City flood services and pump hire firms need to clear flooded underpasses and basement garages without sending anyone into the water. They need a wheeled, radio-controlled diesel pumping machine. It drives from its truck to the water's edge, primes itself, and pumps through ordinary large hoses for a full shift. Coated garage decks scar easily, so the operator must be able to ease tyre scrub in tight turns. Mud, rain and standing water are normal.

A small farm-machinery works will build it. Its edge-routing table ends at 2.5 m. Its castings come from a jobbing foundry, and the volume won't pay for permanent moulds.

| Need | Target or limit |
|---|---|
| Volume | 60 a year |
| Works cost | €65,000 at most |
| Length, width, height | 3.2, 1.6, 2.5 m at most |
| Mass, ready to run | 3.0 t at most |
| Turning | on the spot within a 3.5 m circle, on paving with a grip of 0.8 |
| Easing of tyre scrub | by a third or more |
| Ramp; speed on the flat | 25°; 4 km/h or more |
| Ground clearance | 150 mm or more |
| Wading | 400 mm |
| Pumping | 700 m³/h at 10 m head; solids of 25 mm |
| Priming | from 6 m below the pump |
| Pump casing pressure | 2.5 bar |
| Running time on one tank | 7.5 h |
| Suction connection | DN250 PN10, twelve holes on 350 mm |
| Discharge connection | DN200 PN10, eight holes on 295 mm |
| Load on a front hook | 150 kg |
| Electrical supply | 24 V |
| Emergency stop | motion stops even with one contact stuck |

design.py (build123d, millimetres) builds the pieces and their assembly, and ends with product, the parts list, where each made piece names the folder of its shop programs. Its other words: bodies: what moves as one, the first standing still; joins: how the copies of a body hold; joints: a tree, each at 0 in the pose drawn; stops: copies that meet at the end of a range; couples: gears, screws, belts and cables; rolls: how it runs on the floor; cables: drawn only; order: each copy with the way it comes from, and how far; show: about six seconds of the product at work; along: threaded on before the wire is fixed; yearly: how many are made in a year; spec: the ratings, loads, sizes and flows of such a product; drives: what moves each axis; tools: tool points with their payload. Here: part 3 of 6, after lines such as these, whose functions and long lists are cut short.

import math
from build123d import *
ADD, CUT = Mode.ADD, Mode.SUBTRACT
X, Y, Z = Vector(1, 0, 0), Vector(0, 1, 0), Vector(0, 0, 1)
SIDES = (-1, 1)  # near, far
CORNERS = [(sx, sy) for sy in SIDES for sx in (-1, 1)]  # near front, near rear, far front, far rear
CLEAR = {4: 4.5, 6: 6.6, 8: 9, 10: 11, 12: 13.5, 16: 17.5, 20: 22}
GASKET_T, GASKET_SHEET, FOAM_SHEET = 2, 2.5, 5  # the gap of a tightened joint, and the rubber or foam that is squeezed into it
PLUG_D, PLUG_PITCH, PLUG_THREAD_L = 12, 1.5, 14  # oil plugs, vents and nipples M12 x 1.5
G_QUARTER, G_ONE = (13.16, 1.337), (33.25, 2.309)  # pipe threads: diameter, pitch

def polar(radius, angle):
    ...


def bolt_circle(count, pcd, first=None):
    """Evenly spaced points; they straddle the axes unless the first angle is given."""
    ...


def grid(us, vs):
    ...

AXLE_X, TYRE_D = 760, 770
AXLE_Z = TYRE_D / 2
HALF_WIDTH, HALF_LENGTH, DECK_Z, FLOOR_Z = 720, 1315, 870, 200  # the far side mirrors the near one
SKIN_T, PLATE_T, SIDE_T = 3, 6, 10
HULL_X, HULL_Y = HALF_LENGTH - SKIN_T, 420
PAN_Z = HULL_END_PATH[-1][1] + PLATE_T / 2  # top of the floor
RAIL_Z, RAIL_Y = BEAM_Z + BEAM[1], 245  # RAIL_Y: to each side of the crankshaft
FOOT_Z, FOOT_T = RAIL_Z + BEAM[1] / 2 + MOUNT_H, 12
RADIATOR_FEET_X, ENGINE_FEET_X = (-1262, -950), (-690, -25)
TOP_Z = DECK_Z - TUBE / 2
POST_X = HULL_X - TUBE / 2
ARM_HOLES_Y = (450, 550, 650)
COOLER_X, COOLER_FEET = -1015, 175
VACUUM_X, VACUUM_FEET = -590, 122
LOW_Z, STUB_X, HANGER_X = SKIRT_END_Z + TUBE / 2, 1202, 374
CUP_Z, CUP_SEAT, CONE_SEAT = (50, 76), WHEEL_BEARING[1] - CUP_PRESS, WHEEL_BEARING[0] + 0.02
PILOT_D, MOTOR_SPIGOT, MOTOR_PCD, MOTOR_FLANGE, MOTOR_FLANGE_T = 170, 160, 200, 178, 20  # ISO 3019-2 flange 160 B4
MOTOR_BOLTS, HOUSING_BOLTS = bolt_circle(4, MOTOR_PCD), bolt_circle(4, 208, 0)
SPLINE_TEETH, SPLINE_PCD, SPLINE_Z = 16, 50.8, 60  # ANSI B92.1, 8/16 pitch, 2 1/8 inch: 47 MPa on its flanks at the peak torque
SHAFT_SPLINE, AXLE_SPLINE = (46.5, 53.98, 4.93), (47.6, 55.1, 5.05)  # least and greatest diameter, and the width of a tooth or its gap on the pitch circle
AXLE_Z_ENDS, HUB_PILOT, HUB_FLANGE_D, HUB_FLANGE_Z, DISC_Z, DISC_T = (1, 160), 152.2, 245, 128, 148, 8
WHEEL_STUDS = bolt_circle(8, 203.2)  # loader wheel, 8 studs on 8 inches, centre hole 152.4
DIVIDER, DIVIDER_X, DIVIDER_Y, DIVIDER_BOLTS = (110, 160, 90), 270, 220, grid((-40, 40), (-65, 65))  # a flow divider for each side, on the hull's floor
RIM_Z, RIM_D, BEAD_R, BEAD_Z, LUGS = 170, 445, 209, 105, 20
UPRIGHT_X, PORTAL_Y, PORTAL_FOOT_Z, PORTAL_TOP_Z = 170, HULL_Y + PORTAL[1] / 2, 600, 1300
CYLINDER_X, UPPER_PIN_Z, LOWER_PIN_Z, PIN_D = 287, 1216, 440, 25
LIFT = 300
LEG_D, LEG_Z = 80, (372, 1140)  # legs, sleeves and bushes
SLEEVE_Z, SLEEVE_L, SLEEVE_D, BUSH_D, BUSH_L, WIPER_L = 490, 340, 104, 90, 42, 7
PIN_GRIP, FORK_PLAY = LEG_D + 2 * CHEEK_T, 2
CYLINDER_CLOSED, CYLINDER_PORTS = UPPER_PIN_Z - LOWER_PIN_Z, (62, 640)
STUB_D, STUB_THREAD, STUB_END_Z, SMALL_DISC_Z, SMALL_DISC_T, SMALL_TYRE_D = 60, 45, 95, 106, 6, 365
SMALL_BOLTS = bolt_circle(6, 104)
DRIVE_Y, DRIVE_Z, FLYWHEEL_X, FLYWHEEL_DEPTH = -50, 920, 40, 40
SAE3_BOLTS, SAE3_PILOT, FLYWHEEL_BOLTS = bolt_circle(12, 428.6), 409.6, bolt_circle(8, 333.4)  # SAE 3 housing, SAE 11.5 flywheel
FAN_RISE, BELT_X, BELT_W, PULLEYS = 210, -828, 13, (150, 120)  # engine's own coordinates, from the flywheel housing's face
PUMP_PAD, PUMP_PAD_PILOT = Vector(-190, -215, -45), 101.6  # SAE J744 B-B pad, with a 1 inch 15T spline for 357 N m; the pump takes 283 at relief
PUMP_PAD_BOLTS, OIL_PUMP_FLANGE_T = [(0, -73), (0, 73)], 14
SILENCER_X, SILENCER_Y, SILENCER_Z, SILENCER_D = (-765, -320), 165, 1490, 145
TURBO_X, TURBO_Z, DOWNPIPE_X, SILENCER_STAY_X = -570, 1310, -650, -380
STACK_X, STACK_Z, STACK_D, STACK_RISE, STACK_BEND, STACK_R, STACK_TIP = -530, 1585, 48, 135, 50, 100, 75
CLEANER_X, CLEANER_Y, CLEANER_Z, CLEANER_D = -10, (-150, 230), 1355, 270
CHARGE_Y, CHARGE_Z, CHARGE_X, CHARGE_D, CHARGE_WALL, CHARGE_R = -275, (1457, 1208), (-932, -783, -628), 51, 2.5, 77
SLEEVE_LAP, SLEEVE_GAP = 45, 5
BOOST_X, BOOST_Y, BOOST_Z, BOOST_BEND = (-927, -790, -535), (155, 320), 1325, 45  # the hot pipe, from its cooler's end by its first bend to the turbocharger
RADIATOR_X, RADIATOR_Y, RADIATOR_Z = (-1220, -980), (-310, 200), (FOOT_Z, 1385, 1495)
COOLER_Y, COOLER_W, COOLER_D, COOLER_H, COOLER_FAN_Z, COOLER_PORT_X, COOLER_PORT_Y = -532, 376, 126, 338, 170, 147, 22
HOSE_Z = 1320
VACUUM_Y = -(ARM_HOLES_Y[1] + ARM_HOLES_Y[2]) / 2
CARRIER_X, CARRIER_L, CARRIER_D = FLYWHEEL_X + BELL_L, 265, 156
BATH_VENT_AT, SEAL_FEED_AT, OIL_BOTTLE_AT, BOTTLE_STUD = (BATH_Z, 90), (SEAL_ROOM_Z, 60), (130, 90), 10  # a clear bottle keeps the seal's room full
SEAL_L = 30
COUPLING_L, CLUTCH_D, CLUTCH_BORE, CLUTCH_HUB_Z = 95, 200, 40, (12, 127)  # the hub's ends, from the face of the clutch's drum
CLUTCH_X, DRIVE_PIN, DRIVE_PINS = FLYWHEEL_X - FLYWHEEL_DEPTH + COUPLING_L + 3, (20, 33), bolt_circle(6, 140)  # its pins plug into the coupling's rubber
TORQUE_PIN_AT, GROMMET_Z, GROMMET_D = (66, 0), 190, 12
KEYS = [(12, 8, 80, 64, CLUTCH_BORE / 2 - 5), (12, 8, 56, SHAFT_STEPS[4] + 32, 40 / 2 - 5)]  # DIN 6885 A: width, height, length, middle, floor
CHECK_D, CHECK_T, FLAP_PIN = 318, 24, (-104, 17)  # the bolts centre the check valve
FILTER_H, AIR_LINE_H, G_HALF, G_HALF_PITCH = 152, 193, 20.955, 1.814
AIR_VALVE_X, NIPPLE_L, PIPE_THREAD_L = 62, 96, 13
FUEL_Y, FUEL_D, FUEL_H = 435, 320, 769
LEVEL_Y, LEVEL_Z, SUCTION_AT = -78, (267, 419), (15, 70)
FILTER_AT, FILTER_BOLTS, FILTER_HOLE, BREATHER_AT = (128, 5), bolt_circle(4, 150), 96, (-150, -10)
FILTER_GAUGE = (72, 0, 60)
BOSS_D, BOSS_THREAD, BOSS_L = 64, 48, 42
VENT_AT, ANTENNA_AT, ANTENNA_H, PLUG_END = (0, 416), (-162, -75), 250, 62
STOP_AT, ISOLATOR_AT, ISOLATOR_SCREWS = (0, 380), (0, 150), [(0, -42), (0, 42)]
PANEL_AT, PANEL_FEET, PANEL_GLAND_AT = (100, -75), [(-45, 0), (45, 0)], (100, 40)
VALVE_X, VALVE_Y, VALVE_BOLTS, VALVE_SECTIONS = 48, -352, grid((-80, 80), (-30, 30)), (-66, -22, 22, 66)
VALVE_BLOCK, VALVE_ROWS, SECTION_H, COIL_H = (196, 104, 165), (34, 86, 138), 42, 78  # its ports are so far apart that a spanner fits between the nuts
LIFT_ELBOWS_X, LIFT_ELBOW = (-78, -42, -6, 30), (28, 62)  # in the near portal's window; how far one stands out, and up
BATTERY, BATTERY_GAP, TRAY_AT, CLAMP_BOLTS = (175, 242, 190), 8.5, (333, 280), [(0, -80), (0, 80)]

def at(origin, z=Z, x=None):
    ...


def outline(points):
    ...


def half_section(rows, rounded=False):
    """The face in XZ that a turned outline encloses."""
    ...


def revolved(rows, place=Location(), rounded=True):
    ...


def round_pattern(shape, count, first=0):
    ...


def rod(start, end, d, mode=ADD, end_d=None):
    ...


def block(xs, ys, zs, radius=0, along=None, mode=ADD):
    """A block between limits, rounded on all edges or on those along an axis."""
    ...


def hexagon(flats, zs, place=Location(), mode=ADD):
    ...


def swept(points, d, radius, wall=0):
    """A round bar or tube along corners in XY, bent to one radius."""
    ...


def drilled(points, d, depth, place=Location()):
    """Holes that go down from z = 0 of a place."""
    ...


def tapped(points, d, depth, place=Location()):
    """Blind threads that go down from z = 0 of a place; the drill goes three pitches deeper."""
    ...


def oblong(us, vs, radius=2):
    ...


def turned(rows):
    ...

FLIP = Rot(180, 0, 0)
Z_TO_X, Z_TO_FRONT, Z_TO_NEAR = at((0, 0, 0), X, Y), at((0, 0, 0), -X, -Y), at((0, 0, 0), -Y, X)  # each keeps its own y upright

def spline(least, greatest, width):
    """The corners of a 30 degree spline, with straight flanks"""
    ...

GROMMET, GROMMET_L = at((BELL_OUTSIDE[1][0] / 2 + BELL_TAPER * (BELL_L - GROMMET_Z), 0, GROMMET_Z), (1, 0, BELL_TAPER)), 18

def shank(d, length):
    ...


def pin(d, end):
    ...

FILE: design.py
def make_loom_plug():
    with BuildPart() as plug:
        revolve(half_section([(23, 10), (28, 10, 1), (28, 28, 1), (26, 28), (26, PLUG_END, 3), (0, PLUG_END), (0, 22), (23, 22)]), Axis.Z)
        block((9.2, 10.8), (-1.4, 1.4), (14, 22))  # key
    return plug.part


def make_antenna():
    with BuildPart() as antenna:
        shank(PLUG_D, 16)
        add(revolved([(0, 0), (30, 0), (28, 16, 4), (12, 30), (12, 70), (6, 76), (5, ANTENNA_H, 2), (0, ANTENNA_H)]))
    return antenna.part


# ================================================================ bought wheels, motors and cylinders; bought units are drawn from outside, and most of them solid
def make_rim():
    flange, face = RIM_D / 2, DISC_Z - RIM_Z
    outer = [(flange, 114, 2), (flange, BEAD_Z), (BEAD_R, BEAD_Z), (BEAD_R, 74, 6), (190, 54, 8)]
    inner = [(185, 58, 10), (204, 78, 6), (204, 114, 8)]
    web = [(185, 2, 4), (168, -2, 8), (138, face, 10), (76.2, face), (76.2, face + DISC_T), (135, face + DISC_T, 10), (165, 6, 8), (185, 10, 4)]
    behind = lambda rows: [(r, -z, *rest) for r, z, *rest in rows[::-1]]
    with BuildPart() as rim:
        revolve(half_section([(2 * r, *rest) for r, *rest in outer + behind(outer) + behind(inner) + web + inner], True), Axis.Z)
        drilled(WHEEL_STUDS, CLEAR[16], DISC_T, Pos(0, 0, face + DISC_T))
        add(revolved([(36, -3), (42, -3), (42, 22), (36, 22)], at((0, -203, 84), Y)))  # the ring that guards the valve
        rod((0, -206, 80), (0, -180, 88), 11)
    return rim.part


def both_sides(rows):
    """Rows of (radius, z) on one side of the tread's middle, and the same on the other, as a turned outline."""
    return [(2 * r, z, *rest) for r, z, *rest in rows] + [(2 * r, -z, *rest) for r, z, *rest in rows[::-1]]


def make_tyre():
    flange = RIM_D / 2 + 1
    protector, rib = [(238, 120), (243, 127), (250, 128), (256, 125)], [(304, 130), (308, 133), (315, 132.5), (319, 128.5)]
    carcass = [(BEAD_R, BEAD_Z), (flange, BEAD_Z), (flange, 113), *protector, (286, 132, 100), *rib, (366, 122, 38)]
    air = [(BEAD_R - 5, 88), (250, 110, 60), (295, 118, 60), (350, 104, 40)]
    tread = revolved(both_sides([(328, 132), (380, 126, 10), (AXLE_Z, 50, 300)]))
    footprint = Plane.YZ.offset(300) * outline([(-62, -8), (-30, -14), (2, 52), (30, 70), (30, 140), (-32, 140), (-32, 76)])
    lug = tread & Solid.extrude(footprint, X * 100)
    with BuildPart() as tyre:
        revolve(half_section(both_sides(carcass), True), Axis.Z)
        add(round_pattern(lug, LUGS, 1) + round_pattern(lug.mirror(Plane.XY), LUGS, 1 + 180 / LUGS))
        add(revolved(both_sides(air)), mode=CUT)
    return tyre.part


SMALL_RIM_Z = (32, 166)


def make_middle_rim():
    (back, front), top = SMALL_RIM_Z, SMALL_DISC_Z + SMALL_DISC_T
    rows = [(66, SMALL_DISC_Z), (178, SMALL_DISC_Z, 8), (204, top + 8, 6), (248, top + 10, 4), (248, back), (285, back, 2), (285, back + 6), (260, back + 6), (260, front - 6), (285, front - 6), (285, front, 2),
            (250, front, 8), (246, top + 18, 8), (200, top + 14, 6), (174, top, 8), (66, top)]
    with BuildPart() as rim:
        revolve(half_section(rows, True), Axis.Z)
        drilled(SMALL_BOLTS, CLEAR[12], SMALL_DISC_T, Pos(0, 0, top))
    return rim.part


def make_middle_tyre():
    back, front = SMALL_RIM_Z
    grooves = [row for z in (66, 99, 132) for row in ((SMALL_TYRE_D, z - 4), (SMALL_TYRE_D - 12, z - 2.5), (SMALL_TYRE_D - 12, z + 2.5), (SMALL_TYRE_D, z + 4))]
    with BuildPart() as tyre:
        revolve(half_section([(260, back + 6), (286, back + 6), (290, back - 2, 3), (SMALL_TYRE_D, back, 16), *grooves, (SMALL_TYRE_D, front, 16), (290, front + 2, 3), (286, front - 6), (260, front - 6)], True), Axis.Z)
    return tyre.part


HOSE_ENDS = {8: (14, 26), 13: (19, 30), 20: (27, 38), 24: (32, 44), 30: (41, 48)}  # a hose's diameter: its union nut's flats, and the length of nut and ferrule
MOTOR_PORTS = [(at((100, -26, -245), X), 20), (at((100, 26, -245), X), 20), (at((88, 0, -95), X), 8)]  # A, B and the brake's, each with its hose's diameter


def hose_ends(ports):
    """Nut and ferrule of each hose are drawn with the unit whose port they are on"""
    for place, d in ports:
        flats, length = HOSE_ENDS[d]
        hexagon(flats, (-1, length / 2), place)
        add(place * Solid.make_cylinder(d / 2 + 2, length))


def make_wheel_motor():
    back, half, fit, groove = -SIDE_T - MOTOR_FLANGE_T, MOTOR_FLANGE / 2, MOTOR_SPIGOT - 0.05, MOTOR_SPIGOT - 4.8
    with BuildPart() as motor:
        block((-half, half), (-half, half), (back, -SIDE_T), 18, Axis.Z)
        spigot = [(0, -1), (fit, -1, 0.5), (fit, -3), (groove, -3), (groove, -7), (fit, -7), (fit, back)]
        stack = [(156, back), (156, -125, 1), (152, -125), (152, -127), (156, -127, 1), (156, -210, 1), (146, -210), (146, -285, 4), (0, -285)]  # brake, gear set, valve
        add(revolved(spigot + stack, rounded=False))
        block((0, MOTOR_PORTS[0][0].position.X), (-48, 48), (-275, -215), 5)
        brake = MOTOR_PORTS[2][0].position
        rod((0, 0, brake.Z), brake, 24)
        hose_ends(MOTOR_PORTS)
        for u, v in bolt_circle(4, 112):
            hexagon(21, (-293, -284), Pos(u, v, 0))
        drilled(MOTOR_BOLTS, CLEAR[16], MOTOR_FLANGE_T, Pos(0, 0, -SIDE_T))
        drilled([(0, 0)], 60.1, 180)
    return motor.part


def make_wheel_motor_shaft():
    least, greatest, _ = SHAFT_SPLINE
    tip = SPLINE_Z - 2
    with BuildPart() as shaft:
        extrude(outline(spline(*SHAFT_SPLINE)), tip, dir=Z)
        add(revolved([(greatest - 3, tip), (greatest + 1, tip - 2), (greatest + 1, tip)]), mode=CUT)
        rod((0, 0, -179.9), (0, 0, 0), 60)
    return shaft.part


# A, B and the brake's port: on top from the valve bank, and on each end to a motor
DIVIDER_WAYS = (-52, 4, 54)
DIVIDER_INLETS = [(Pos(0, y, DIVIDER[2]), d) for y, d in zip(DIVIDER_WAYS, (24, 24, 8))]
DIVIDER_OUTLETS = {s: [(at((s * DIVIDER[0] / 2, y, 65), X * s), d) for y, (_, d) in zip(DIVIDER_WAYS, MOTOR_PORTS)] for s in (-1, 1)}


def make_flow_divider():
    w, length, h = DIVIDER
    with BuildPart() as divider:
        block((-w / 2, w / 2), (-length / 2, length / 2), (0, h), 3, Axis.Z)
        hose_ends(DIVIDER_INLETS + DIVIDER_OUTLETS[-1] + DIVIDER_OUTLETS[1])
        tapped(DIVIDER_BOLTS, 8, 17, FLIP)
    return divider.part


def cross_tube(z):
    rod((0, (FORK_PLAY - LEG_D) / 2, z), (0, (LEG_D - FORK_PLAY) / 2, z), 50)
    rod((0, -LEG_D, z), (0, LEG_D, z), PIN_D + 0.1, CUT)


def make_cylinder_barrel():
    """Hangs from its upper pin, with the ports toward +x."""
    end = -CYLINDER_CLOSED + 66
    with BuildPart() as barrel:
        add(revolved([(0, -15), (44, -15), (60, -32), (60, end + 30), (64, end + 30), (64, end, 2), (30.1, end), (30.1, -CYLINDER_PORTS[1] - 15), (50, -CYLINDER_PORTS[1] - 15), (50, -48), (0, -48)], rounded=False))
        for z in CYLINDER_PORTS:
            rod((26, 0, -z), (42, 0, -z), 25)
        cross_tube(0)
    return barrel.part


def make_cylinder_rod():
    """Stands on its lower pin."""
    piston = CYLINDER_CLOSED - CYLINDER_PORTS[1] - 15 + LIFT + 10
    with BuildPart() as ram:
        add(revolved([(0, 15), (30, 15), (30, piston), (49.9, piston), (49.9, piston + 45), (0, piston + 45)]))
        cross_tube(0)
    return ram.part


# ================================================================ the bought diesel power unit, from the face of its flywheel housing
ENGINE_AT = Vector(FLYWHEEL_X, DRIVE_Y, DRIVE_Z)
CYLINDERS_X = [-720 + 140 * k for k in range(4)]
INTAKE = Vector(CHARGE_X[2] + SLEEVE_GAP, CHARGE_Y, CHARGE_Z[1]) - ENGINE_AT
TURBO = Vector(TURBO_X, SILENCER_Y, TURBO_Z) - ENGINE_AT
TURBO_OUTLET, TURBO_L = Vector(BOOST_X[2] + SLEEVE_GAP, BOOST_Y[1], BOOST_Z) - ENGINE_AT, 200
WATER_OUTLET = [Vector(-826, 40, 413), Vector(-850, 40, 442)]
FILTERS_AT = [(-505, -262, 190), (-420, -262, 190)]
PAD = Pos(PUMP_PAD) * Z_TO_FRONT


def make_engine():
    foot = FOOT_Z - DRIVE_Z
    with BuildPart() as engine:
        rod((-130, 0, 0), (0, 0, 0), 450)  # flywheel housing
        block((-190, -128), (-275, 150), (-140, 250), 50, Axis.X)  # gear case
        block((-800, -188), (-135, 135), (-110, 110), 14)  # crankcase
        block((-800, -188), (-112, 112), (90, 292), 12)  # cylinder block
        block((-795, -215), (-122, 122), (288, 385), 10)  # head
        block((-780, -235), (-70, 100), (360, 452), 26)  # rocker cover
        block((-770, -230), (-118, 118), (-300, -80), 28)  # sump
        rod((-470, 20, 445), (-470, 20, 480), 56)  # oil filler
        for x in CYLINDERS_X:
            rod((x, -62, 100), (x, -62, 286), 122)  # water jacket
            rod((x, -96, 380), (x, -100, 430), 22)  # injector
            rod((x + 45, 10, 445), (x + 45, 10, 462), 24)  # rocker cover nut
            block((x - 28, x + 28), (-180, -110), (300, 356), 12, Axis.Y)  # inlet port
            rod((x, 110, 335), (x, 158, 335), 52)  # exhaust port
            add(at((x, 0, 0), X, Y) * swept([(-185, 185), (-185, 235), (-100, 262)], 8, 22))  # injection pipe
        block((-560, -250), (-245, -170), (268, 362), 22)  # inlet manifold
        block((-760, -520), (-185, -145), (296, 360), 14)
        rod(INTAKE, INTAKE + X * 130, CHARGE_D)
        block((-750, -275), (-205, -125), (75, 195), 12)  # injection pump and governor
        rod((-290, -170, 135), (-180, -170, 135), 120)
        block((-550, -375), (-295, -190), (190, 222), 8, Axis.Z)  # filter head
        rod((-750, 158, 335), (-270, 158, 335), 64)  # exhaust manifold
        for shift, d, length in ((-40, 130, 80), (40, 60, 50), (90, 145, 60), (150, 70, 50)):  # turbocharger
            rod(TURBO + X * shift, TURBO + X * (shift + length), d)
        rod(TURBO + X * 120, TURBO_OUTLET + X * 80, 48)
        rod(TURBO_OUTLET, TURBO_OUTLET + X * 110, CHARGE_D)
        rod((SILENCER_STAY_X - FLYWHEEL_X, 140, 340), (SILENCER_STAY_X - FLYWHEEL_X, 140, SILENCER_Z - DRIVE_Z - 106), 24)  # post for the silencer
        add(at((-212, -134, 328), X) * Solid.make_torus(16, 5))  # lifting eye
        for y, z in ((-252, 300), (-252, 325)):  # fuel lines
            add(Pos(0, 0, z) * swept([(-520, y + 20), (-520, y), (-290, y), (-290, y + 20)], 9, 10))
        rod((-815, 0, FAN_RISE), (-780, 0, FAN_RISE), 100)  # water pump
        block((-856, -790), (14, 66), (322, 430), 12)  # thermostat housing
        rod(*WATER_OUTLET, 40)
        rod((-790, 100, 62), (-790, 196, 62), 44)  # water inlet
        rod((-790, 170, 62), (-790, 170, 36), 40)
        rod((-790, 205, 150), (-640, 205, 150), 135)  # alternator
        block((-770, -730), (100, 190), (130, 170))
        rod((-380, 185, -20), (-120, 185, -20), 105)  # starter
        for x, s in grid([x - FLYWHEEL_X for x in ENGINE_FEET_X], SIDES):
            block((x - 40, x + 40), (s * 100, s * (RAIL_Y + 32)), (foot, foot + FOOT_T), 4, Axis.Z)
            extrude(Plane.YZ.offset(x - 38) * outline([(s * 100, foot + 2), (s * (RAIL_Y + 20), foot + 2), (s * 130, -30), (s * 100, -30)]), 10, dir=X)
            drilled([(x, s * RAIL_Y)], CLEAR[12], FOOT_T, Pos(0, 0, foot + FOOT_T))
        rod(INTAKE, INTAKE + X * 100, CHARGE_D - 8, CUT)
        rod(TURBO_OUTLET, TURBO_OUTLET + X * 50, CHARGE_D - 8, CUT)
        rod((-8, 0, 0), (0, 0, 0), SAE3_PILOT, CUT)
        rod((-105, 0, 0), (0, 0, 0), 396, CUT)
        rod((-820, 0, 0), (0, 0, 0), 80.1, CUT)
        rod((-820, 0, FAN_RISE), (-760, 0, FAN_RISE), 30.1, CUT)
        tapped(SAE3_BOLTS, 10, 22, Z_TO_X)
        drilled([(0, 0)], PUMP_PAD_PILOT, 11, PAD)
        tapped(PUMP_PAD_BOLTS, 12, 25, PAD)
    return engine.part


def pulley(d):
    """Rows of a belt pulley on a front shaft."""
    low, high = BELT_X - BELT_W / 2 - 0.2, BELT_X + BELT_W / 2 + 0.2
    return [(d + 14, high + 4), (d + 14, high), (d, high), (d, low), (d + 14, low), (d + 14, low - 4)]


def make_crankshaft():
    face = -FLYWHEEL_DEPTH
    with BuildPart() as crank:
        wheel = pulley(PULLEYS[0])
        revolve(half_section([(0, face), (380, face, 2), (380, -104.9), (80, -104.9), (80, wheel[0][1]), *wheel, (0, wheel[-1][1])]), Axis.Z)
        tapped(FLYWHEEL_BOLTS, 10, 22, Pos(0, 0, face))
    return crank.part


def fan_blades(count, hub, tip, chord, z, pitch):
    blade = Pos((hub + tip) / 2, 0, z) * Rot(pitch, 0, 0) * Solid.extrude(outline([((hub - tip) / 2, -chord / 4), ((tip - hub) / 2, -chord / 2, 10), ((tip - hub) / 2, chord / 2, 10), ((hub - tip) / 2, chord / 4)]), Z * 3)
    add(round_pattern(blade, count))


def make_engine_fan():
    with BuildPart() as fan:
        wheel = pulley(PULLEYS[1])
        revolve(half_section([(0, -760.1), (30, -760.1), (30, wheel[0][1]), *wheel, (60, wheel[-1][1]), (60, -915), (150, -915), (150, -955, 5), (0, -955)]), Axis.Z)
        fan_blades(7, 66, 214, 100, -936, 28)
    return fan.part


def round_pulleys(grow, zs):
    """What a belt encloses that runs so far outside the two pulleys."""
    lean = math.degrees(math.asin((PULLEYS[0] - PULLEYS[1]) / 2 / FAN_RISE))
    low, high = (Vector(*polar(d / 2 + grow, lean)) + Y * rise for d, rise in zip(PULLEYS, (0, FAN_RISE)))
    low_left, high_left = (Vector(-p.X, p.Y) for p in (low, high))
    face = Face(Wire([Edge.make_line(low, high), Edge.make_three_point_arc(high, (0, FAN_RISE + PULLEYS[1] / 2 + grow), high_left),
                      Edge.make_line(high_left, low_left), Edge.make_three_point_arc(low_left, (0, -PULLEYS[0] / 2 - grow), low)]))
    return Solid.extrude(face.translate(Z * zs[0]), Z * (zs[1] - zs[0]))


def make_fan_belt():
    """The alternator's own belt is left out"""
    zs = (BELT_X - BELT_W / 2, BELT_X + BELT_W / 2)
    with BuildPart() as belt:
        add(round_pulleys(6, zs))
        add(round_pulleys(0, zs), mode=CUT)
    return belt.part


def make_belt_guard():
    """A hood over the belt, which carries a grille behind the fan"""
    hood, grille, fan = (-846, -800), (-892, -888), Pos(0, FAN_RISE, 0)
    with BuildPart() as guard:
        add(round_pulleys(15, hood))
        add(round_pulleys(13, (hood[0] + 2, hood[1])), mode=CUT)
        rod((0, FAN_RISE, grille[0]), (0, FAN_RISE, hood[0]), 76)
        add([revolved([(d, grille[0]), (d + 8, grille[0]), (d + 8, grille[1]), (d, grille[1])], fan) for d in range(98, 470, 28)])
        with Locations(fan * Pos(0, 0, sum(grille) / 2)):
            with PolarLocations(134, 8):
                Box(198, 5, 6)
        rod((0, FAN_RISE, grille[0] - 1), (0, FAN_RISE, hood[0] + 2), 70, CUT)
    return guard.part


def make_fuel_filter():
    return turned([(0, 0), (72, 0), (72, -10), (68, -10), (68, -165, 8), (0, -165)])


def make_silencer():
    """From the point of its axis under the stack; it has two skins, with mineral wool between them."""
    front, rear = (x - STACK_X for x in SILENCER_X)
    turbo = TURBO + ENGINE_AT - Vector(STACK_X, SILENCER_Y, SILENCER_Z)
    stub, pipe, stay = STACK_Z - SILENCER_Z, DOWNPIPE_X - STACK_X, SILENCER_STAY_X - STACK_X
    with BuildPart() as silencer:
        add(revolved([(0, front), (SILENCER_D + 4, front, 2), (SILENCER_D + 4, front + 8), (SILENCER_D, front + 8), (SILENCER_D, rear - 8), (SILENCER_D + 4, rear - 8), (SILENCER_D + 4, rear, 2), (0, rear)], Z_TO_X))
        rod((pipe, 0, 0), (pipe, 0, turbo.Z - 31), 64)
        rod((pipe, 0, turbo.Z), turbo - X * 40, 58)
        rod((stay, 0, 0), (stay, 0, -100), 50)
        block((stay - 28, stay + 28), (-90, 28), (-106, -98))
        rod((0, 0, 0), (0, 0, stub), STACK_D)
        rod((0, 0, 0), (0, 0, stub), STACK_D - 4, CUT)
    return silencer.part

def make_air_cleaner():
    """From the middle of its lid's face."""
    length, inlet, d = CLEANER_Y[1] - CLEANER_Y[0], 250, CLEANER_D
    lid = [(0, -4), (60, -4), (66, 0), (150, 0), (156, 5), (166, 5), (172, 0), (d - 30, 0, 4), (d - 22, 8), (d + 6, 8, 3), (d + 6, 26), (d, 26)]
    bands = [row for z in (90, 330) for row in ((d, z - 12), (d + 4, z - 12), (d + 4, z + 12), (d, z + 12))]
    with BuildPart() as cleaner:
        add(revolved([*lid, *bands, (d, length, 22), (0, length)], at((0, 0, 0), Y)))
        rod((0, -22, 0), (0, 0, 0), 22)  # wing nut
        block((-30, 30), (-26, -10), (-3, 3), 2)
        add(revolved([(0, 100), (112, 100), (112, 218), (190, 218), (190, 236, 6), (120, 264, 120), (0, 266)], Pos(0, inlet, 0)))  # inlet and rain cap
        block((-72, -50), (inlet - 8, inlet + 8), (160, 176), 2)
        turbo = TURBO + X * TURBO_L + ENGINE_AT - Vector(CLEANER_X, CLEANER_Y[0], CLEANER_Z)
        add(Pos(0, turbo.Y, 0) * Z_TO_NEAR * swept([(-100, 0), (turbo.X + 130, 0), (turbo.X + 40, turbo.Z), (turbo.X, turbo.Z)], 66, 100))  # steel duct to the turbocharger
        seat = Vector(0, DRIVE_Y - CLEANER_Y[0], DRIVE_Z - CLEANER_Z)
        block((-60, 40), (seat.Y - 30, seat.Y + 30), (seat.Z + 200, -100))  # saddle on the flywheel housing
        rod(seat - X * 70, seat + X * 70, 450, CUT)
    return cleaner.part


def make_coupling():
    with BuildPart() as coupling:
        revolve(half_section([(100, 0), (352.4, 0), (352.4, 10), (290, 10), (280, 52, 8), (180, 52), (180, COUPLING_L, 2), (100, COUPLING_L, 1)]), Axis.Z)
        drilled(FLYWHEEL_BOLTS, CLEAR[10], 10, Pos(0, 0, 10))
        drilled(DRIVE_PINS, DRIVE_PIN[0] + 0.1, DRIVE_PIN[1], Pos(0, 0, COUPLING_L))
    return coupling.part


def make_clutch_drum():
    """Runs on its own bearing on the rotor's hub."""
    d, length = DRIVE_PIN
    with BuildPart() as drum:
        revolve(half_section([(78, 0), (CLUTCH_D, 0, 2), (CLUTCH_D, 70, 1), (184, 70), (184, 26), (70.1, 26), (70.1, 15.1), (78, 15.1)]), Axis.Z)
        add([revolved([(0, 0), (d, 0), (d, -length, 2), (0, -length)], Pos(u, v, 0), False) for u, v in DRIVE_PINS])
    return drum.part


def make_clutch_rotor():
    (width, height, _, _, floor), (start, end) = KEYS[0], CLUTCH_HUB_Z
    with BuildPart() as rotor:
        revolve(half_section([(CLUTCH_BORE, start), (76, start), (76, 15), (70, 15), (70, 26), (183, 26), (183, 72), (CLUTCH_D, 72), (CLUTCH_D, 92, 1), (70, 92),
                              (70, 124), (76, 124), (76, end), (CLUTCH_BORE, end, 1)]), Axis.Z)
        block((0, floor + height + 0.3), (-width / 2, width / 2), CLUTCH_HUB_Z, mode=CUT)
    return rotor.part


def make_clutch_coil():
    """Stands still, on its own bearing; a pin in the bell housing's nose keeps it from turning."""
    with BuildPart() as coil:
        revolve(half_section([(70.1, 92.4), (170, 92.4), (170, 125, 2), (78, 125), (78, 123.9), (70.1, 123.9)]), Axis.Z)
        add(Pos(*TORQUE_PIN_AT, 120) * pin(10, CARRIER_X - CLUTCH_X - 130))
    return coil.part


def make_clutch_grommet():
    return turned([(5, 3), (18, 3, 1), (18, 0), (GROMMET_D, 0), (GROMMET_D, -GROMMET_L, 1), (5, -GROMMET_L)])


def vent_plug(length):
    with BuildPart() as vent:
        shank(PLUG_D, length)
        hexagon(17, (0, 6))
        add(revolved([(0, 6), (11, 6), (11, 8), (17, 8), (17, 15, 3), (0, 15)]))
    return vent.part


NIPPLE_MOUTH, BOTTLE_MOUTH = (-14, 0, 16), (30, 0, 26)


def make_oil_nipple():
    with BuildPart() as nipple:
        shank(PLUG_D, 9)
        hexagon(14, (0, 23))
        rod((0, 0, NIPPLE_MOUTH[2]), NIPPLE_MOUTH, 9)
    return nipple.part


def make_oil_bottle():
    with BuildPart() as bottle:
        shank(10, BOTTLE_STUD)
        hexagon(19, (0, 38))
        rod((0, 0, BOTTLE_MOUTH[2]), BOTTLE_MOUTH, 9)
        add(revolved([(0, 38), (60, 38, 8), (60, 130, 8), (34, 130), (34, 144, 2), (0, 144)]))
    return bottle.part


def make_seal_seat():
    return turned([(47, -12), (68, -12, 1), (68, 0), (47, 0)])


def make_seal_bellows():
    """Its tail is made 3 % under the shaft's size, and grips it."""
    return turned([(47, 0), (58, 0), (58, 5), (64, 5), (64, 12), (56, 14), (64, 17), (56, 20), (64, 23), (64, SEAL_L), (43.6, SEAL_L), (43.6, 16), (47, 16)])


def make_charge_sleeve():
    length = 2 * SLEEVE_LAP + SLEEVE_GAP
    return turned([(0.97 * CHARGE_D, 0), (64, 0), (64, length / 2 - 10), (70, length / 2), (64, length / 2 + 10), (64, length), (0.97 * CHARGE_D, length)])


def band_clamp(d, width):
    with BuildPart() as clamp:
        revolve(half_section([(d, 0), (d + 2, 0), (d + 2, width), (d, width)]), Axis.Z)
        rod((-12, d / 2 + 5, width / 2), (12, d / 2 + 5, width / 2), 9)
    return clamp.part


RADIATOR_AT = Vector(RADIATOR_X[1], DRIVE_Y, FOOT_Z)
CORE_FRONT, (CORE_NEAR, CORE_FAR), (_, HEADER_SEAM, HEADER_TOP) = RADIATOR_X[0] - RADIATOR_X[1], (y - DRIVE_Y for y in RADIATOR_Y), (z - FOOT_Z for z in RADIATOR_Z)
SEAM_T, AIR_TANK_X, AIR_TANK_END, RADIATOR_CAP_AT = 6, (-80, -4), -20, (CORE_FRONT + 80, 110)
WATER_STUBS = [Vector(45, 40, HEADER_TOP - 55), Vector(45, CORE_FAR - 80, 35)]
HEADER_BOLTS = grid([CORE_FRONT + 18 + 41 * k for k in range(4)], (CORE_NEAR - 1, CORE_FAR + 1)) + grid([CORE_FRONT - 1], [CORE_NEAR + 45 + 60 * k for k in range(8)])
CORE_BOLTS = [(CORE_FRONT + 12, 560), (-95, 560), (CORE_FRONT + 12, 522), (CORE_FRONT + 12, 303)]  # x and z, on the near side
RADIATOR_STUDS = [Pos(u, v, HEADER_SEAM + SEAM_T) for u, v in HEADER_BOLTS] + [Pos(x, CORE_NEAR, z) * Z_TO_NEAR for x, z in CORE_BOLTS]


def make_radiator():
    """Water and charge air coolers, one behind the other, from the foot of their rear face."""
    front, near, far, seam, top = CORE_FRONT, CORE_NEAR, CORE_FAR, HEADER_SEAM, HEADER_TOP
    fan, stub = DRIVE_Z + FAN_RISE - FOOT_Z, Vector(BOOST_X[0] - SLEEVE_GAP, BOOST_Y[0], BOOST_Z) - RADIATOR_AT
    with BuildPart() as radiator:
        block((front, 0), (near, far), (0, seam))
        block((front - 8, 0), (near - 8, far + 8), (seam - SEAM_T, seam + SEAM_T))  # the header tanks' flange
        block((front + 6, AIR_TANK_X[0]), (near + 6, far - 6), (seam - 40, top), 30, Axis.Y)
        block((AIR_TANK_X[0] - 30, AIR_TANK_X[1]), (AIR_TANK_END, far - 6), (seam - 40, top - 6), 8, Axis.X)
        rod((*RADIATOR_CAP_AT, top - 5), (*RADIATOR_CAP_AT, top + 14), 40)  # filler neck
        rod(stub - X * 70, stub, CHARGE_D)
        for mouth in WATER_STUBS:
            rod(mouth - X * 65, mouth, 40)
        rod((-5, 0, fan), (120, 0, fan), 470)  # cowl
        rod((2, 0, fan), (120, 0, fan), 456, CUT)
        for x, s in grid([x - RADIATOR_AT.X for x in RADIATOR_FEET_X], SIDES):
            block((min(x - 22, -20), max(x + 22, front + 20)), (s * (RAIL_Y - 20), s * (RAIL_Y + 20)), (0, FOOT_T))
            drilled([(x, s * RAIL_Y)], CLEAR[12], FOOT_T, Pos(0, 0, FOOT_T))
        rod(stub - X * 45, stub, CHARGE_D - 8, CUT)
    return radiator.part


def make_charge_air_tank():
    stub = Vector(CHARGE_X[0] - SLEEVE_GAP, CHARGE_Y, CHARGE_Z[0]) - RADIATOR_AT
    with BuildPart() as tank:
        block(AIR_TANK_X, (CORE_NEAR + 2, AIR_TANK_END), (HEADER_SEAM + SEAM_T, HEADER_TOP - 4), 5, Axis.Z)
        rod(stub - X * 70, stub, CHARGE_D)
        rod(stub - X * 60, stub, CHARGE_D - 8, CUT)
    return tank.part


def make_radiator_cap():
    with BuildPart() as cap:
        add(revolved([(0, 0), (56, 0), (56, 8, 3), (0, 8)]))
        block((-38, 38), (-9, 9), (3, 6), 6, Axis.Z)
    return cap.part


def make_radiator_stud():
    """With its nut, as far as it stands out"""
    with BuildPart() as stud:
        hexagon(10, (0, 6))
        rod((0, 0, 0), (0, 0, 14), 6)
    return stud.part


def make_fan_side_guard():
    with BuildPart() as guard:
        with BuildSketch():
            add(outline(oblong((0, 124), (100, HEADER_SEAM + SEAM_T))))
            with Locations(*grid((66, 98), [140 + 52 * k for k in range(9)])):
                Rectangle(8, 40, mode=CUT)
        extrude(amount=2)
    return guard.part


GUARD = (RADIATOR_Y[1] - RADIATOR_Y[0] - 10, RADIATOR_Z[1] - FOOT_Z - 40)


def make_radiator_guard():
    columns, rows = 14, 15
    with BuildPart() as guard:
        with BuildSketch():
            Rectangle(*GUARD)
            with GridLocations((GUARD[0] - 16) / columns, (GUARD[1] - 16) / rows, columns, rows):
                Rectangle((GUARD[0] - 16) / columns - 4, (GUARD[1] - 16) / rows - 4, mode=CUT)
        extrude(amount=8)
    return guard.part


def make_coolant_bottle():
    with BuildPart() as bottle:
        block((-55, 55), (-70, 0), (0, 150), 14)
        rod((-10, -35, 140), (-10, -35, 172), 38)
    return bottle.part


# ================================================================ bought hydraulics
COOLER_FAN = Pos(0, -COOLER_D / 2, COOLER_FAN_Z) * Z_TO_NEAR
COOLER_BOLTS = grid((-COOLER_FEET, COOLER_FEET), (-ARM_HOLES_Y[0] - COOLER_Y, -ARM_HOLES_Y[2] - COOLER_Y))
COOLER_SCREWS = [COOLER_FAN * Pos(u, v, z) for z, points in ((8, bolt_circle(4, 352)), (58, bolt_circle(2, 88, 90))) for u, v in points]
COOLER_SCREWS += [at((s * COOLER_W / 2, -12, z), X * s) for s in (-1, 1) for z in (66, 297)]
THERMOSTAT = Pos(171, -COOLER_D / 2, 70) * Z_TO_NEAR


def make_oil_cooler():
    with BuildPart() as cooler:
        block((-COOLER_W / 2, COOLER_W / 2), (-COOLER_D / 2, COOLER_D / 2), (PLATE_T, COOLER_H), 5, Axis.Z)
        drilled([(0, 0)], 300, 40, COOLER_FAN)
        for k in range(-9, 10):  # the core's air ways
            half = math.sqrt(145 ** 2 - (14 * abs(k) + 4) ** 2)
            block((-half, half), (-COOLER_D, COOLER_D), (COOLER_FAN_Z + 14 * k - 4, COOLER_FAN_Z + 14 * k + 4), mode=CUT)
        for s in (-1, 1):
            block((s * COOLER_FEET - 20, s * COOLER_FEET + 20), (COOLER_BOLTS[2][1] - 16, COOLER_BOLTS[0][1] + 16), (0, PLATE_T), 4, Axis.Z)
            drilled([(s * COOLER_PORT_X, COOLER_PORT_Y)], 33.25, 20, Pos(0, 0, COOLER_H))  # G1
        drilled(COOLER_BOLTS, CLEAR[8], PLATE_T, Pos(0, 0, PLATE_T))
    return cooler.part


def make_cooler_fan_guard():
    with BuildPart() as guard:
        add(revolved([(312, 0), (328, 0), (328, 44, 4), (312, 44)]))
        add(revolved([(8.1, 38), (108, 38), (108, 58, 4), (70, 58), (66, 72, 5), (0, 72), (0, 56), (8.1, 56)]))  # motor
        add([revolved([(d, 40), (d + 7, 40), (d + 7, 46), (d, 46)]) for d in range(128, 300, 24)])
        with PolarLocations(105, 12):
            with Locations((0, 0, 44)):
                Box(108, 4, 9)
        with PolarLocations(172, 4, 45):
            with Locations((0, 0, 4)):
                Box(26, 22, 8)
    return guard.part


def make_cooler_fan():
    with BuildPart() as fan:
        add(revolved([(0, 2), (100, 2, 4), (100, 37.9), (8, 37.9), (8, 55), (0, 55)]))
        fan_blades(8, 44, 148, 66, 18, 24)
    return fan.part


def make_screw_head():
    """Of a bought unit's own screw"""
    with BuildPart() as head:
        add(revolved([(0, 0), (11, 0), (11, 4, 2.5), (0, 4)]))
        hexagon(4, (1.5, 4), mode=CUT)
    return head.part


def make_cooler_thermostat():
    with BuildPart() as switch:
        block((-14, 14), (-4, 24), (0, 30), 3)
        rod((0, 0, 16), (0, -24, 16), 18)
    return switch.part


def make_hose_elbow():
    rise = HOSE_Z - DECK_Z - COOLER_H
    with BuildPart() as elbow:
        rod((0, 0, -16), (0, 0, 0), 33.25)
        hexagon(41, (0, 20))
        hexagon(36, (20, 46))
        add(Z_TO_NEAR * swept([(0, 40), (0, rise), (50, rise)], 26, 38))
        rod((45, 0, rise), (105, 0, rise), 37)  # ferrule
    return elbow.part


OUTLETS_X, HOSE_LOOP_X, HOSE_LOOP_R = -45, -560, 108  # the pump's two outlets lie under it and point forward, where their hoses turn back in a slack loop
OIL_PUMP_PORTS = [(0, 95, -55, 112, 44, -1), (OUTLETS_X, OUTLETS_X, -127, 75, 24, 1), (OUTLETS_X, OUTLETS_X, -75, 150, 24, 1)]  # elbows of inlet and outlets: the root's x, the corner, the diameter, the way along z


def make_oil_pump():
    with BuildPart() as pump:
        with BuildSketch():
            SlotOverall(174, 44, rotation=90)
            Circle(60)
        extrude(amount=OIL_PUMP_FLANGE_T)
        add(revolved([(0, -9), (PUMP_PAD_PILOT - 0.05, -9, 1), (PUMP_PAD_PILOT - 0.05, 0), (0, 0)], rounded=False))
        block((-58, 58), (-50, 50), (OIL_PUMP_FLANGE_T, 210), 16, Axis.Z)
        for root, x, y, z, d, s in OIL_PUMP_PORTS:
            rod((root, 0, z), (x, y, z), d)
            rod((x, y, z - s * (d / 2 + 3)), (x, y, z + s * 30), d + 6)
        drilled(PUMP_PAD_BOLTS, CLEAR[12], OIL_PUMP_FLANGE_T, FLIP)
    return pump.part


# the near side's drive, the far side's, and the brakes of both; the pump's two lines and the return; the far lift's four
DRIVE_PORTS = [(at((VALVE_BLOCK[0] / 2, y, z), X), d) for z, d in zip(VALVE_ROWS, (24, 24, 8)) for y in (-28, 28)]
SUPPLY_PORTS = [(at((-VALVE_BLOCK[0] / 2, -20, z), -X), d) for z, d in zip(VALVE_ROWS, (24, 24, 30))]
FAR_LIFT_PORTS = [(at(point, Y), 13) for x in VALVE_SECTIONS[2:] for point in ((x, 34, VALVE_BLOCK[2] + SECTION_H / 2), (x + 20, VALVE_BLOCK[1] / 2, VALVE_ROWS[2]))]
NEAR_LIFT_PORTS = [Pos(x, -VALVE_BLOCK[1] / 2, VALVE_ROWS[0]) * Z_TO_NEAR for x in LIFT_ELBOWS_X]


def make_valve_bank():
    w, depth, h = VALVE_BLOCK
    top, end = h + SECTION_H, Pos(0, 0, h + SECTION_H / 2)
    with BuildPart() as bank:
        block((-w / 2, w / 2), (-depth / 2, depth / 2), (0, h))
        for x in VALVE_SECTIONS:
            block((x - 19, x + 19), (-34, 34), (h - 2, top), 3, Axis.Z)
            for y in (-18, 18):  # two coils to each spool, each with its plug
                rod((x, y, top - 2), (x, y, top + 62), 30)
                block((x - 8, x + 8), (y - 7, y + 7), (top + 60, top + COIL_H))
        add(revolved([(0, 80), (26, 80), (26, 135), (12, 135), (12, 155), (36, 155), (36, 172, 6), (0, 172)], end * Z_TO_X))  # hand pump that releases the brakes for towing
        add(revolved([(0, 80), (16, 80), (16, 102), (32, 102), (32, 116, 3), (0, 116)], end * Z_TO_FRONT))  # bypass valve that lets the motors turn
        hose_ends(DRIVE_PORTS + SUPPLY_PORTS + FAR_LIFT_PORTS)
        for port in NEAR_LIFT_PORTS:
            drilled([(0, 0)], G_QUARTER[0], 14, port)
        tapped(VALVE_BOLTS, 8, 24, FLIP)
    return bank.part


def make_lift_elbow():
    out, up = LIFT_ELBOW
    with BuildPart() as elbow:
        shank(G_QUARTER[0], 11)
        hexagon(19, (0, 10))
        add(at((0, 0, 0), -X, Z) * swept([(5, 0), (out, 0), (out, up - 20)], 10, 15))
        rod((0, up - 30, out), (0, up, out), 17)  # ferrule
    return elbow.part


def make_return_filter():
    with BuildPart() as head:
        block((-68, 68), (-68, 68), (0, 14), 12, Axis.Z)
        add(revolved([(0, -260), (90, -260, 10), (90, 0), (122, 0), (118, 96), (0, 96)]))
        rod((0, 0, 58), (-82, 0, 58), 48)
        rod((0, 0, FILTER_GAUGE[2]), FILTER_GAUGE, 22)  # for the clogging gauge
        drilled(FILTER_BOLTS, CLEAR[8], 14, Pos(0, 0, 14))
    return head.part


def make_filter_cap():
    with BuildPart() as cap:
        revolve(half_section([(0, 96), (132, 96), (132, 114, 3), (60, 116), (56, 128), (0, 128)]), Axis.Z)
        for u, v in bolt_circle(4, 104):
            hexagon(13, (112, 122), Pos(u, v, 0))
    return cap.part


def make_filter_gauge():
    with BuildPart() as gauge:
        add(revolved([(0, -12), (50, -12, 3), (50, 14, 1), (44, 14), (44, 11), (0, 11)], Pos(34, 0, 0) * Z_TO_NEAR))
        hexagon(14, (0, 12), Z_TO_X)
    return gauge.part


def make_breather():
    with BuildPart() as cap:
        revolve(half_section([(0, -14), (24, -14, 1), (24, 0), (82, 0), (82, 4), (50, 6), (50, 24), (76, 24, 2), (76, 72, 6), (0, 72)]), Axis.Z)
        drilled(bolt_circle(12, 82), 12, 48, Pos(0, 0, 72))  # flutes
    return cap.part


def make_level_gauge():
    span = (LEVEL_Z[1] - LEVEL_Z[0]) / 2
    with BuildPart() as gauge:
        block((-20, 20), (-span - 18, span + 18), (0, 20), 6, Axis.Z)
        block((-9, 9), (-span + 16, span - 16), (15, 20), 4, Axis.Z, CUT)
        drilled([(0, -span), (0, span)], 10.5, 20, Pos(0, 0, 20))
    return gauge.part


def make_suction_strainer():
    with BuildPart() as strainer:
        add(revolved([(0, -150), (42, -150, 3), (42, BOSS_L - 16), (BOSS_THREAD, BOSS_L - 16), (BOSS_THREAD, BOSS_L), (46, BOSS_L), (46, BOSS_L + 62, 2), (0, BOSS_L + 62)], rounded=False))
        rod((0, 0, BOSS_L + 37), (-60, 0, BOSS_L + 37), 42)
        hexagon(55, (BOSS_L, BOSS_L + 14))
    return strainer.part


def make_fuel_cap():
    return turned([(0, BOSS_L - 14), (BOSS_THREAD, BOSS_L - 14, 1), (BOSS_THREAD, BOSS_L), (78, BOSS_L, 1), (78, BOSS_L + 22, 4), (0, BOSS_L + 22)])


def make_fuel_sender():
    with BuildPart() as sender:
        add(revolved([(0, 25 - FUEL_H), (22, 25 - FUEL_H, 2), (22, -14), (30, -14), (30, 0), (34, 0), (34, 22, 3), (0, 22)], rounded=False))
        hexagon(41, (0, 8))
    return sender.part


# ================================================================ bought parts of the primer and the discharge
VACUUM_STUDS = grid((-VACUUM_FEET, VACUUM_FEET), [-y - VACUUM_Y for y in ARM_HOLES_Y[1:]])
VACUUM_AXIS, VACUUM_HEAD_X, VACUUM_HEAD_Z, VACUUM_STUD_L = 108, 95, 246, 15
VACUUM_SCREWS, VACUUM_PORT = grid((-39, 39), (-43, 43)), (58, 30)


def make_vacuum_pump():
    with BuildPart() as pump:
        for s in (-1, 1):
            x = s * VACUUM_HEAD_X
            rod((s * 48, 0, VACUUM_AXIS), (s * 142, 0, VACUUM_AXIS), 152)  # crankcase
            block((x - 42, x + 42), (-46, 46), (VACUUM_AXIS, 205), 10, Axis.Z)
            block((x - 47, x + 47), (-51, 51), (205, VACUUM_HEAD_Z), 10, Axis.Z)  # cylinder
            for k in range(-1, 3):
                block((x + 13 * k - 10, x + 13 * k - 4), (-60, -40), (180, 196), mode=CUT)
            for k in range(-2, 3):
                block((x + 15 * k - 2, x + 15 * k + 2), (-60, -47), (212, VACUUM_HEAD_Z), mode=CUT)
            block((s * VACUUM_FEET - 14, s * VACUUM_FEET + 14), (-62, 62), (24, 60), 5, Axis.Z)
            for u, z in ((s * 108, VACUUM_AXIS + 8), (s * 100, VACUUM_AXIS - 22)):
                rod((u, -80, z), (u, -66, z), 8, CUT)
        for y, z in bolt_circle(4, 140):  # tie rods
            rod((-50, y, VACUUM_AXIS + z), (50, y, VACUUM_AXIS + z), 6)
        for x, y in VACUUM_STUDS:
            rod((x, y, 0), (x, y, 25), 24)
            rod((x, y, -VACUUM_STUD_L), (x, y, 0), 8)
    return pump.part


def make_vacuum_motor():
    with BuildPart() as motor:
        rod((-48, 0, VACUUM_AXIS), (48, 0, VACUUM_AXIS), 128)
        block((-30, 30), (-25, 25), (VACUUM_AXIS, 196), 5)
    return motor.part


def make_vacuum_fan_cover():
    with BuildPart() as cover:
        add(revolved([(0, 0), (148, 0), (144, 16, 5), (0, 16)]))
        with PolarLocations(45, 14, 5):
            with Locations((0, 0, 16)):
                Box(38, 6, 14, mode=CUT)
    return cover.part


def make_vacuum_head():
    with BuildPart() as head:
        block((-50, 50), (-54, 54), (0, 16), 12, Axis.Z)
        block((-42, 42), (-46, 46), (6, 52), 12)
        for k in range(-2, 3):
            block((14 * k - 2, 14 * k + 2), (-38, 38), (48, 58))
        rod((0, VACUUM_PORT[0], VACUUM_PORT[1]), (0, -VACUUM_PORT[0], VACUUM_PORT[1]), 26)
        drilled(VACUUM_SCREWS, 16, 40, Pos(0, 0, 56))
    return head.part


def make_vacuum_port():
    with BuildPart() as port:
        hexagon(22, (0, 7))
        rod((0, 0, 0), (0, 0, 16), 19)
        drilled([(0, 0)], 10, 14, Pos(0, 0, 16))
    return port.part


def make_vacuum_link():
    return pin(20, 2 * VACUUM_HEAD_X - 84)


def make_check_valve():
    x, z = FLAP_PIN
    with BuildPart() as body:
        add(revolved([(176, 0), (CHECK_D, 0), (CHECK_D, CHECK_T), (236, CHECK_T), (236, 8), (176, 8)]))
        for s in SIDES:
            block((x - 18, x + 7), (s * 21, s * 36), (6, CHECK_T))
        rod((x, -34, z), (x, 34, z), 8.1, CUT)
    return body.part


def make_check_flap():
    x, z = FLAP_PIN
    with BuildPart() as flap:
        add(revolved([(0, 8), (188, 8), (188, 14), (60, 20), (0, 20)]))
        block((x, -50), (-20.9, 20.9), (z - 4, z + 4))
        rod((x, -33.9, z), (x, 33.9, z), 8)
    return flap.part


def make_float():
    with BuildPart() as ball:
        add(revolved([(0, -200), (90, -200, 44), (90, -12, 35), (18, -12), (18, 0), (0, 0)]))
        drilled([(0, 0)], 8, 16)
    return ball.part


def make_vacuum_filter():
    with BuildPart() as can:
        add(revolved([(0, 0), (172, 0), (172, 8), (110, 8), (110, 16), (140, 16), (140, 21), (124, 21), (124, FILTER_H, 8), (30, FILTER_H), (30, AIR_LINE_H + 15, 12), (0, AIR_LINE_H + 15)]))
        block((-4, 4), (-66, 66), (18, FILTER_H - 10), 2)  # the bowl's clips
        for u, v in bolt_circle(6, 156):  # the bolts of its foot
            hexagon(10, (-5, 12), Pos(u, v, 0))
        rod((0, 0, AIR_LINE_H), (AIR_VALVE_X - 30 + PIPE_THREAD_L, 0, AIR_LINE_H), G_HALF)
        drilled([(0, 0)], 24, 22, FLIP)
    return can.part


def make_air_valve():
    with BuildPart() as valve:
        hexagon(27, (-30, 30), Z_TO_X)
        rod((-14, 0, 0), (14, 0, 0), 36)
        rod((0, 0, 0), (0, 0, 32), 18)
        for end in (Z_TO_X, Z_TO_FRONT):
            drilled([(0, 0)], G_HALF, PIPE_THREAD_L, end * Pos(0, 0, 30))
        rod((0, 0, 0), (0, 0, 32), 10.1, CUT)
    return valve.part


def make_air_valve_lever():
    with BuildPart() as lever:
        rod((0, 0, 0.1), (0, 0, 62), 10)
        extrude(Plane.XZ * outline([(-10, 56), (-2, 50), (64, 116, 4), (56, 124, 4)]), 9, both=True)
    return lever.part


def make_water_separator():
    with BuildPart() as separator:
        block((-32, 32), (-32, 32), (-22, 36), 8)
        add(revolved([(0, 0), (62, 0), (62, -70), (54, -70), (54, -160, 16), (16, -162), (16, -180), (0, -180)]))
        rod((0, 0, 0), (62, 0, 0), 16)
        drilled([(0, 0)], G_HALF, PIPE_THREAD_L, Z_TO_FRONT * Pos(0, 0, 32))
    return separator.part


def make_vacuum_gauge():
    with BuildPart() as gauge:
        shank(13.16, 12)
        hexagon(17, (0, 24))
        add(revolved([(0, -14), (76, -14, 3), (76, 16, 2), (68, 16), (68, 12), (8, 12), (8, 15), (0, 15)], Pos(0, 0, 56) * Z_TO_NEAR))
        block((-1.2, 1.2), (-14, -11), (56, 84))
    return gauge.part


# ================================================================ bought electrics
BATTERY_POSTS = [(0, -95, BATTERY[2] + 18), (0, 95, BATTERY[2] + 18)]


def make_battery():
    w, length, h = BATTERY
    with BuildPart() as battery:
        block((-w / 2, w / 2), (-length / 2, length / 2), (0, h), 7)
        for x, y, z in BATTERY_POSTS:
            rod((x, y, h), (x, y, z), 18)
    return battery.part


FUSE_W, FUSE_RISE = 36, 10  # its cables leave so far above the post


def make_battery_fuse():
    """From the top of the plus post, which it covers."""
    with BuildPart() as fuse:
        block((-FUSE_W / 2, FUSE_W / 2), (-FUSE_W / 2, FUSE_W / 2), (-17, FUSE_RISE + 12), 4, Axis.Z)
        drilled([(0, 0)], 18, 17)
    return fuse.part


def flanged_box(w, h, depth, screws):
    """A sealed box on z = 0, with an ear for each screw."""
    with BuildPart() as box:
        block((-w / 2, w / 2), (-h / 2, h / 2), (0, depth), 8, Axis.Z)
        for u, v in screws:
            block((min(u, 0) - 10, max(u, 0) + 10), (min(v, 0) - 10, max(v, 0) + 10), (0, 4), 4, Axis.Z)
        drilled(screws, CLEAR[6], 4, Pos(0, 0, 4))
    return box.part


def make_tilt_sensor():
    with BuildPart() as sensor:
        block((-6, 6), (-6, 6), (0, 4))
    return sensor.part


def make_isolator():
    with BuildPart() as body:
        add(flanged_box(66, 62, 46, ISOLATOR_SCREWS))
        drilled([(0, 0)], 20.1, 20, Pos(0, 0, 46))
    return body.part


def make_isolator_knob():
    with BuildPart() as knob:
        add(revolved([(0, 26.1), (20, 26.1), (20, 46.1), (52, 46.1), (52, 54, 2), (0, 54)]))
        block((-7, 7), (-28, 28), (52, 72), 4)
    return knob.part


def make_stop_body():
    return turned([(12.1, 11), (29.5, 11, 1), (29.5, 0), (22, 0), (22, -20), (0, -20), (0, -4), (12.1, -4)])


def make_stop_head():
    with BuildPart() as head:
        add(revolved([(0, 1), (12, 1), (12, 20), (40, 20, 1), (40, 36, 6), (0, 39)]))
    return head.part


def make_stop_contacts():
    with BuildPart() as contacts:
        block((-15, 15), (-19, 19), (-47, -SKIN_T), 3, Axis.Z)
        drilled([(0, 0)], 22, 18, Pos(0, 0, -SKIN_T))
    return contacts.part


def make_engine_panel():
    with BuildPart() as panel:
        block((-60, 60), (-20, 20), (0, 4), 4, Axis.Z)
        block((-25, 25), (-8, 8), (0, 110))
        with Locations(Pos(0, 0, 140) * Rot(-20, 0, 0)):
            Box(190, 36, 115)
        drilled(PANEL_FEET, CLEAR[6], 4, Pos(0, 0, 4))
    return panel.part


def make_handset():
    with BuildPart() as handset:
        block((-85, 85), (-120, 120), (0, 95), 24)
        add([at((0, y, 0), -Y, X) * swept([(-72, 70), (-72, 136), (72, 136), (72, 70)], 18, 24) for y in (-98, 98)])  # roll bars
        rod((50, -98, 136), (50, 98, 136), 14)
        for y in (-50, 50):  # joysticks
            rod((-10, y, 90), (-10, y, 130), 30, end_d=14)
        add(revolved([(0, 90), (16, 90), (16, 106), (32, 106), (32, 118, 5), (0, 120)], Pos(-40, 0, 0)))  # stop button
    return handset.part


def make_handset_belt():
    with BuildPart() as belt:
        with BuildSketch(Plane.XY.offset(42)):
            RectangleRounded(180, 250, 29)
            RectangleRounded(170, 240, 24, mode=CUT)
        extrude(amount=29)
        extrude(Plane.XZ.offset(120) * outline([(-60, 50), (40, 46), (118, 0), (138, 22, 6), (50, 92), (-60, 100)]), 5, dir=-Y)
    return belt.part


def make_handset_screen():
    with BuildPart() as screen:
        block((58, 100), (-25, 25), (95, 125))
        with Locations(Pos(120, 0, 180) * Rot(0, 28, 0)):
            Box(26, 172, 140)
            with Locations((-13, 0, 0)):
                Box(4, 150, 112, mode=CUT)
            with Locations(*[(0, -86, 24 * k) for k in range(-2, 2)]):  # buttons
                Cylinder(4, 5, rotation=(90, 0, 0))
    return screen.part


# ================================================================ where each copy stands
def standing(y, thickness, sx=1, x=0, z=0):
    """A plate that stands along the robot, with its middle at y; its own y is up."""
    return at((x, y + sx * thickness / 2, z), -Y * sx, X * sx)


def on(frames, points=((0, 0),), z=0, turn=Location()):
    """Places at points and a height in each of some frames."""
    return [frame * Pos(u, v, z) * turn for frame in (frames if isinstance(frames, list) else [frames]) for u, v in points]


def squeezed(frames, sheet=GASKET_SHEET, gap=GASKET_T):
    """A gasket is drawn as it is cut, about the middle of its gap."""
    return on(frames, z=(gap - sheet) / 2)


def shaft(x):
    return Pos(x, DRIVE_Y, DRIVE_Z) * Z_TO_X


HUBS = [at((sx * AXLE_X, sy * HULL_Y, AXLE_Z), Y * sy, -X * sx) for sx, sy in CORNERS]
HOUSINGS = [at(hub.position, Y * sy, -X * sy) for hub, (sx, sy) in zip(HUBS, CORNERS)]
DIVIDERS = [at((DIVIDER_X, sy * DIVIDER_Y, PAN_Z), Z, X * sy) for sy in SIDES]
WHEEL_BEARINGS = [hub * place for hub in HUBS for place in (Pos(0, 0, CUP_Z[0]) * FLIP, Pos(0, 0, CUP_Z[1]))]
UPRIGHTS = [Pos(sx * UPRIGHT_X, sy * PORTAL_Y, 0) for sx, sy in CORNERS]
LEG_SLEEVES = [upright * Pos(0, 0, SLEEVE_Z) * Rot(0, 0, 90 + 90 * sx) for upright, (sx, sy) in zip(UPRIGHTS, CORNERS)]
END_ARMS = {(sx, sy, z): at((sx * POST_X, sy * HULL_Y, z), Y * sy, X * sx) for z in (TOP_Z, LOW_Z) for sx, sy in CORNERS}
TANK_ARM = (-1, 1, TOP_Z)  # this end arm carries the fuel tank
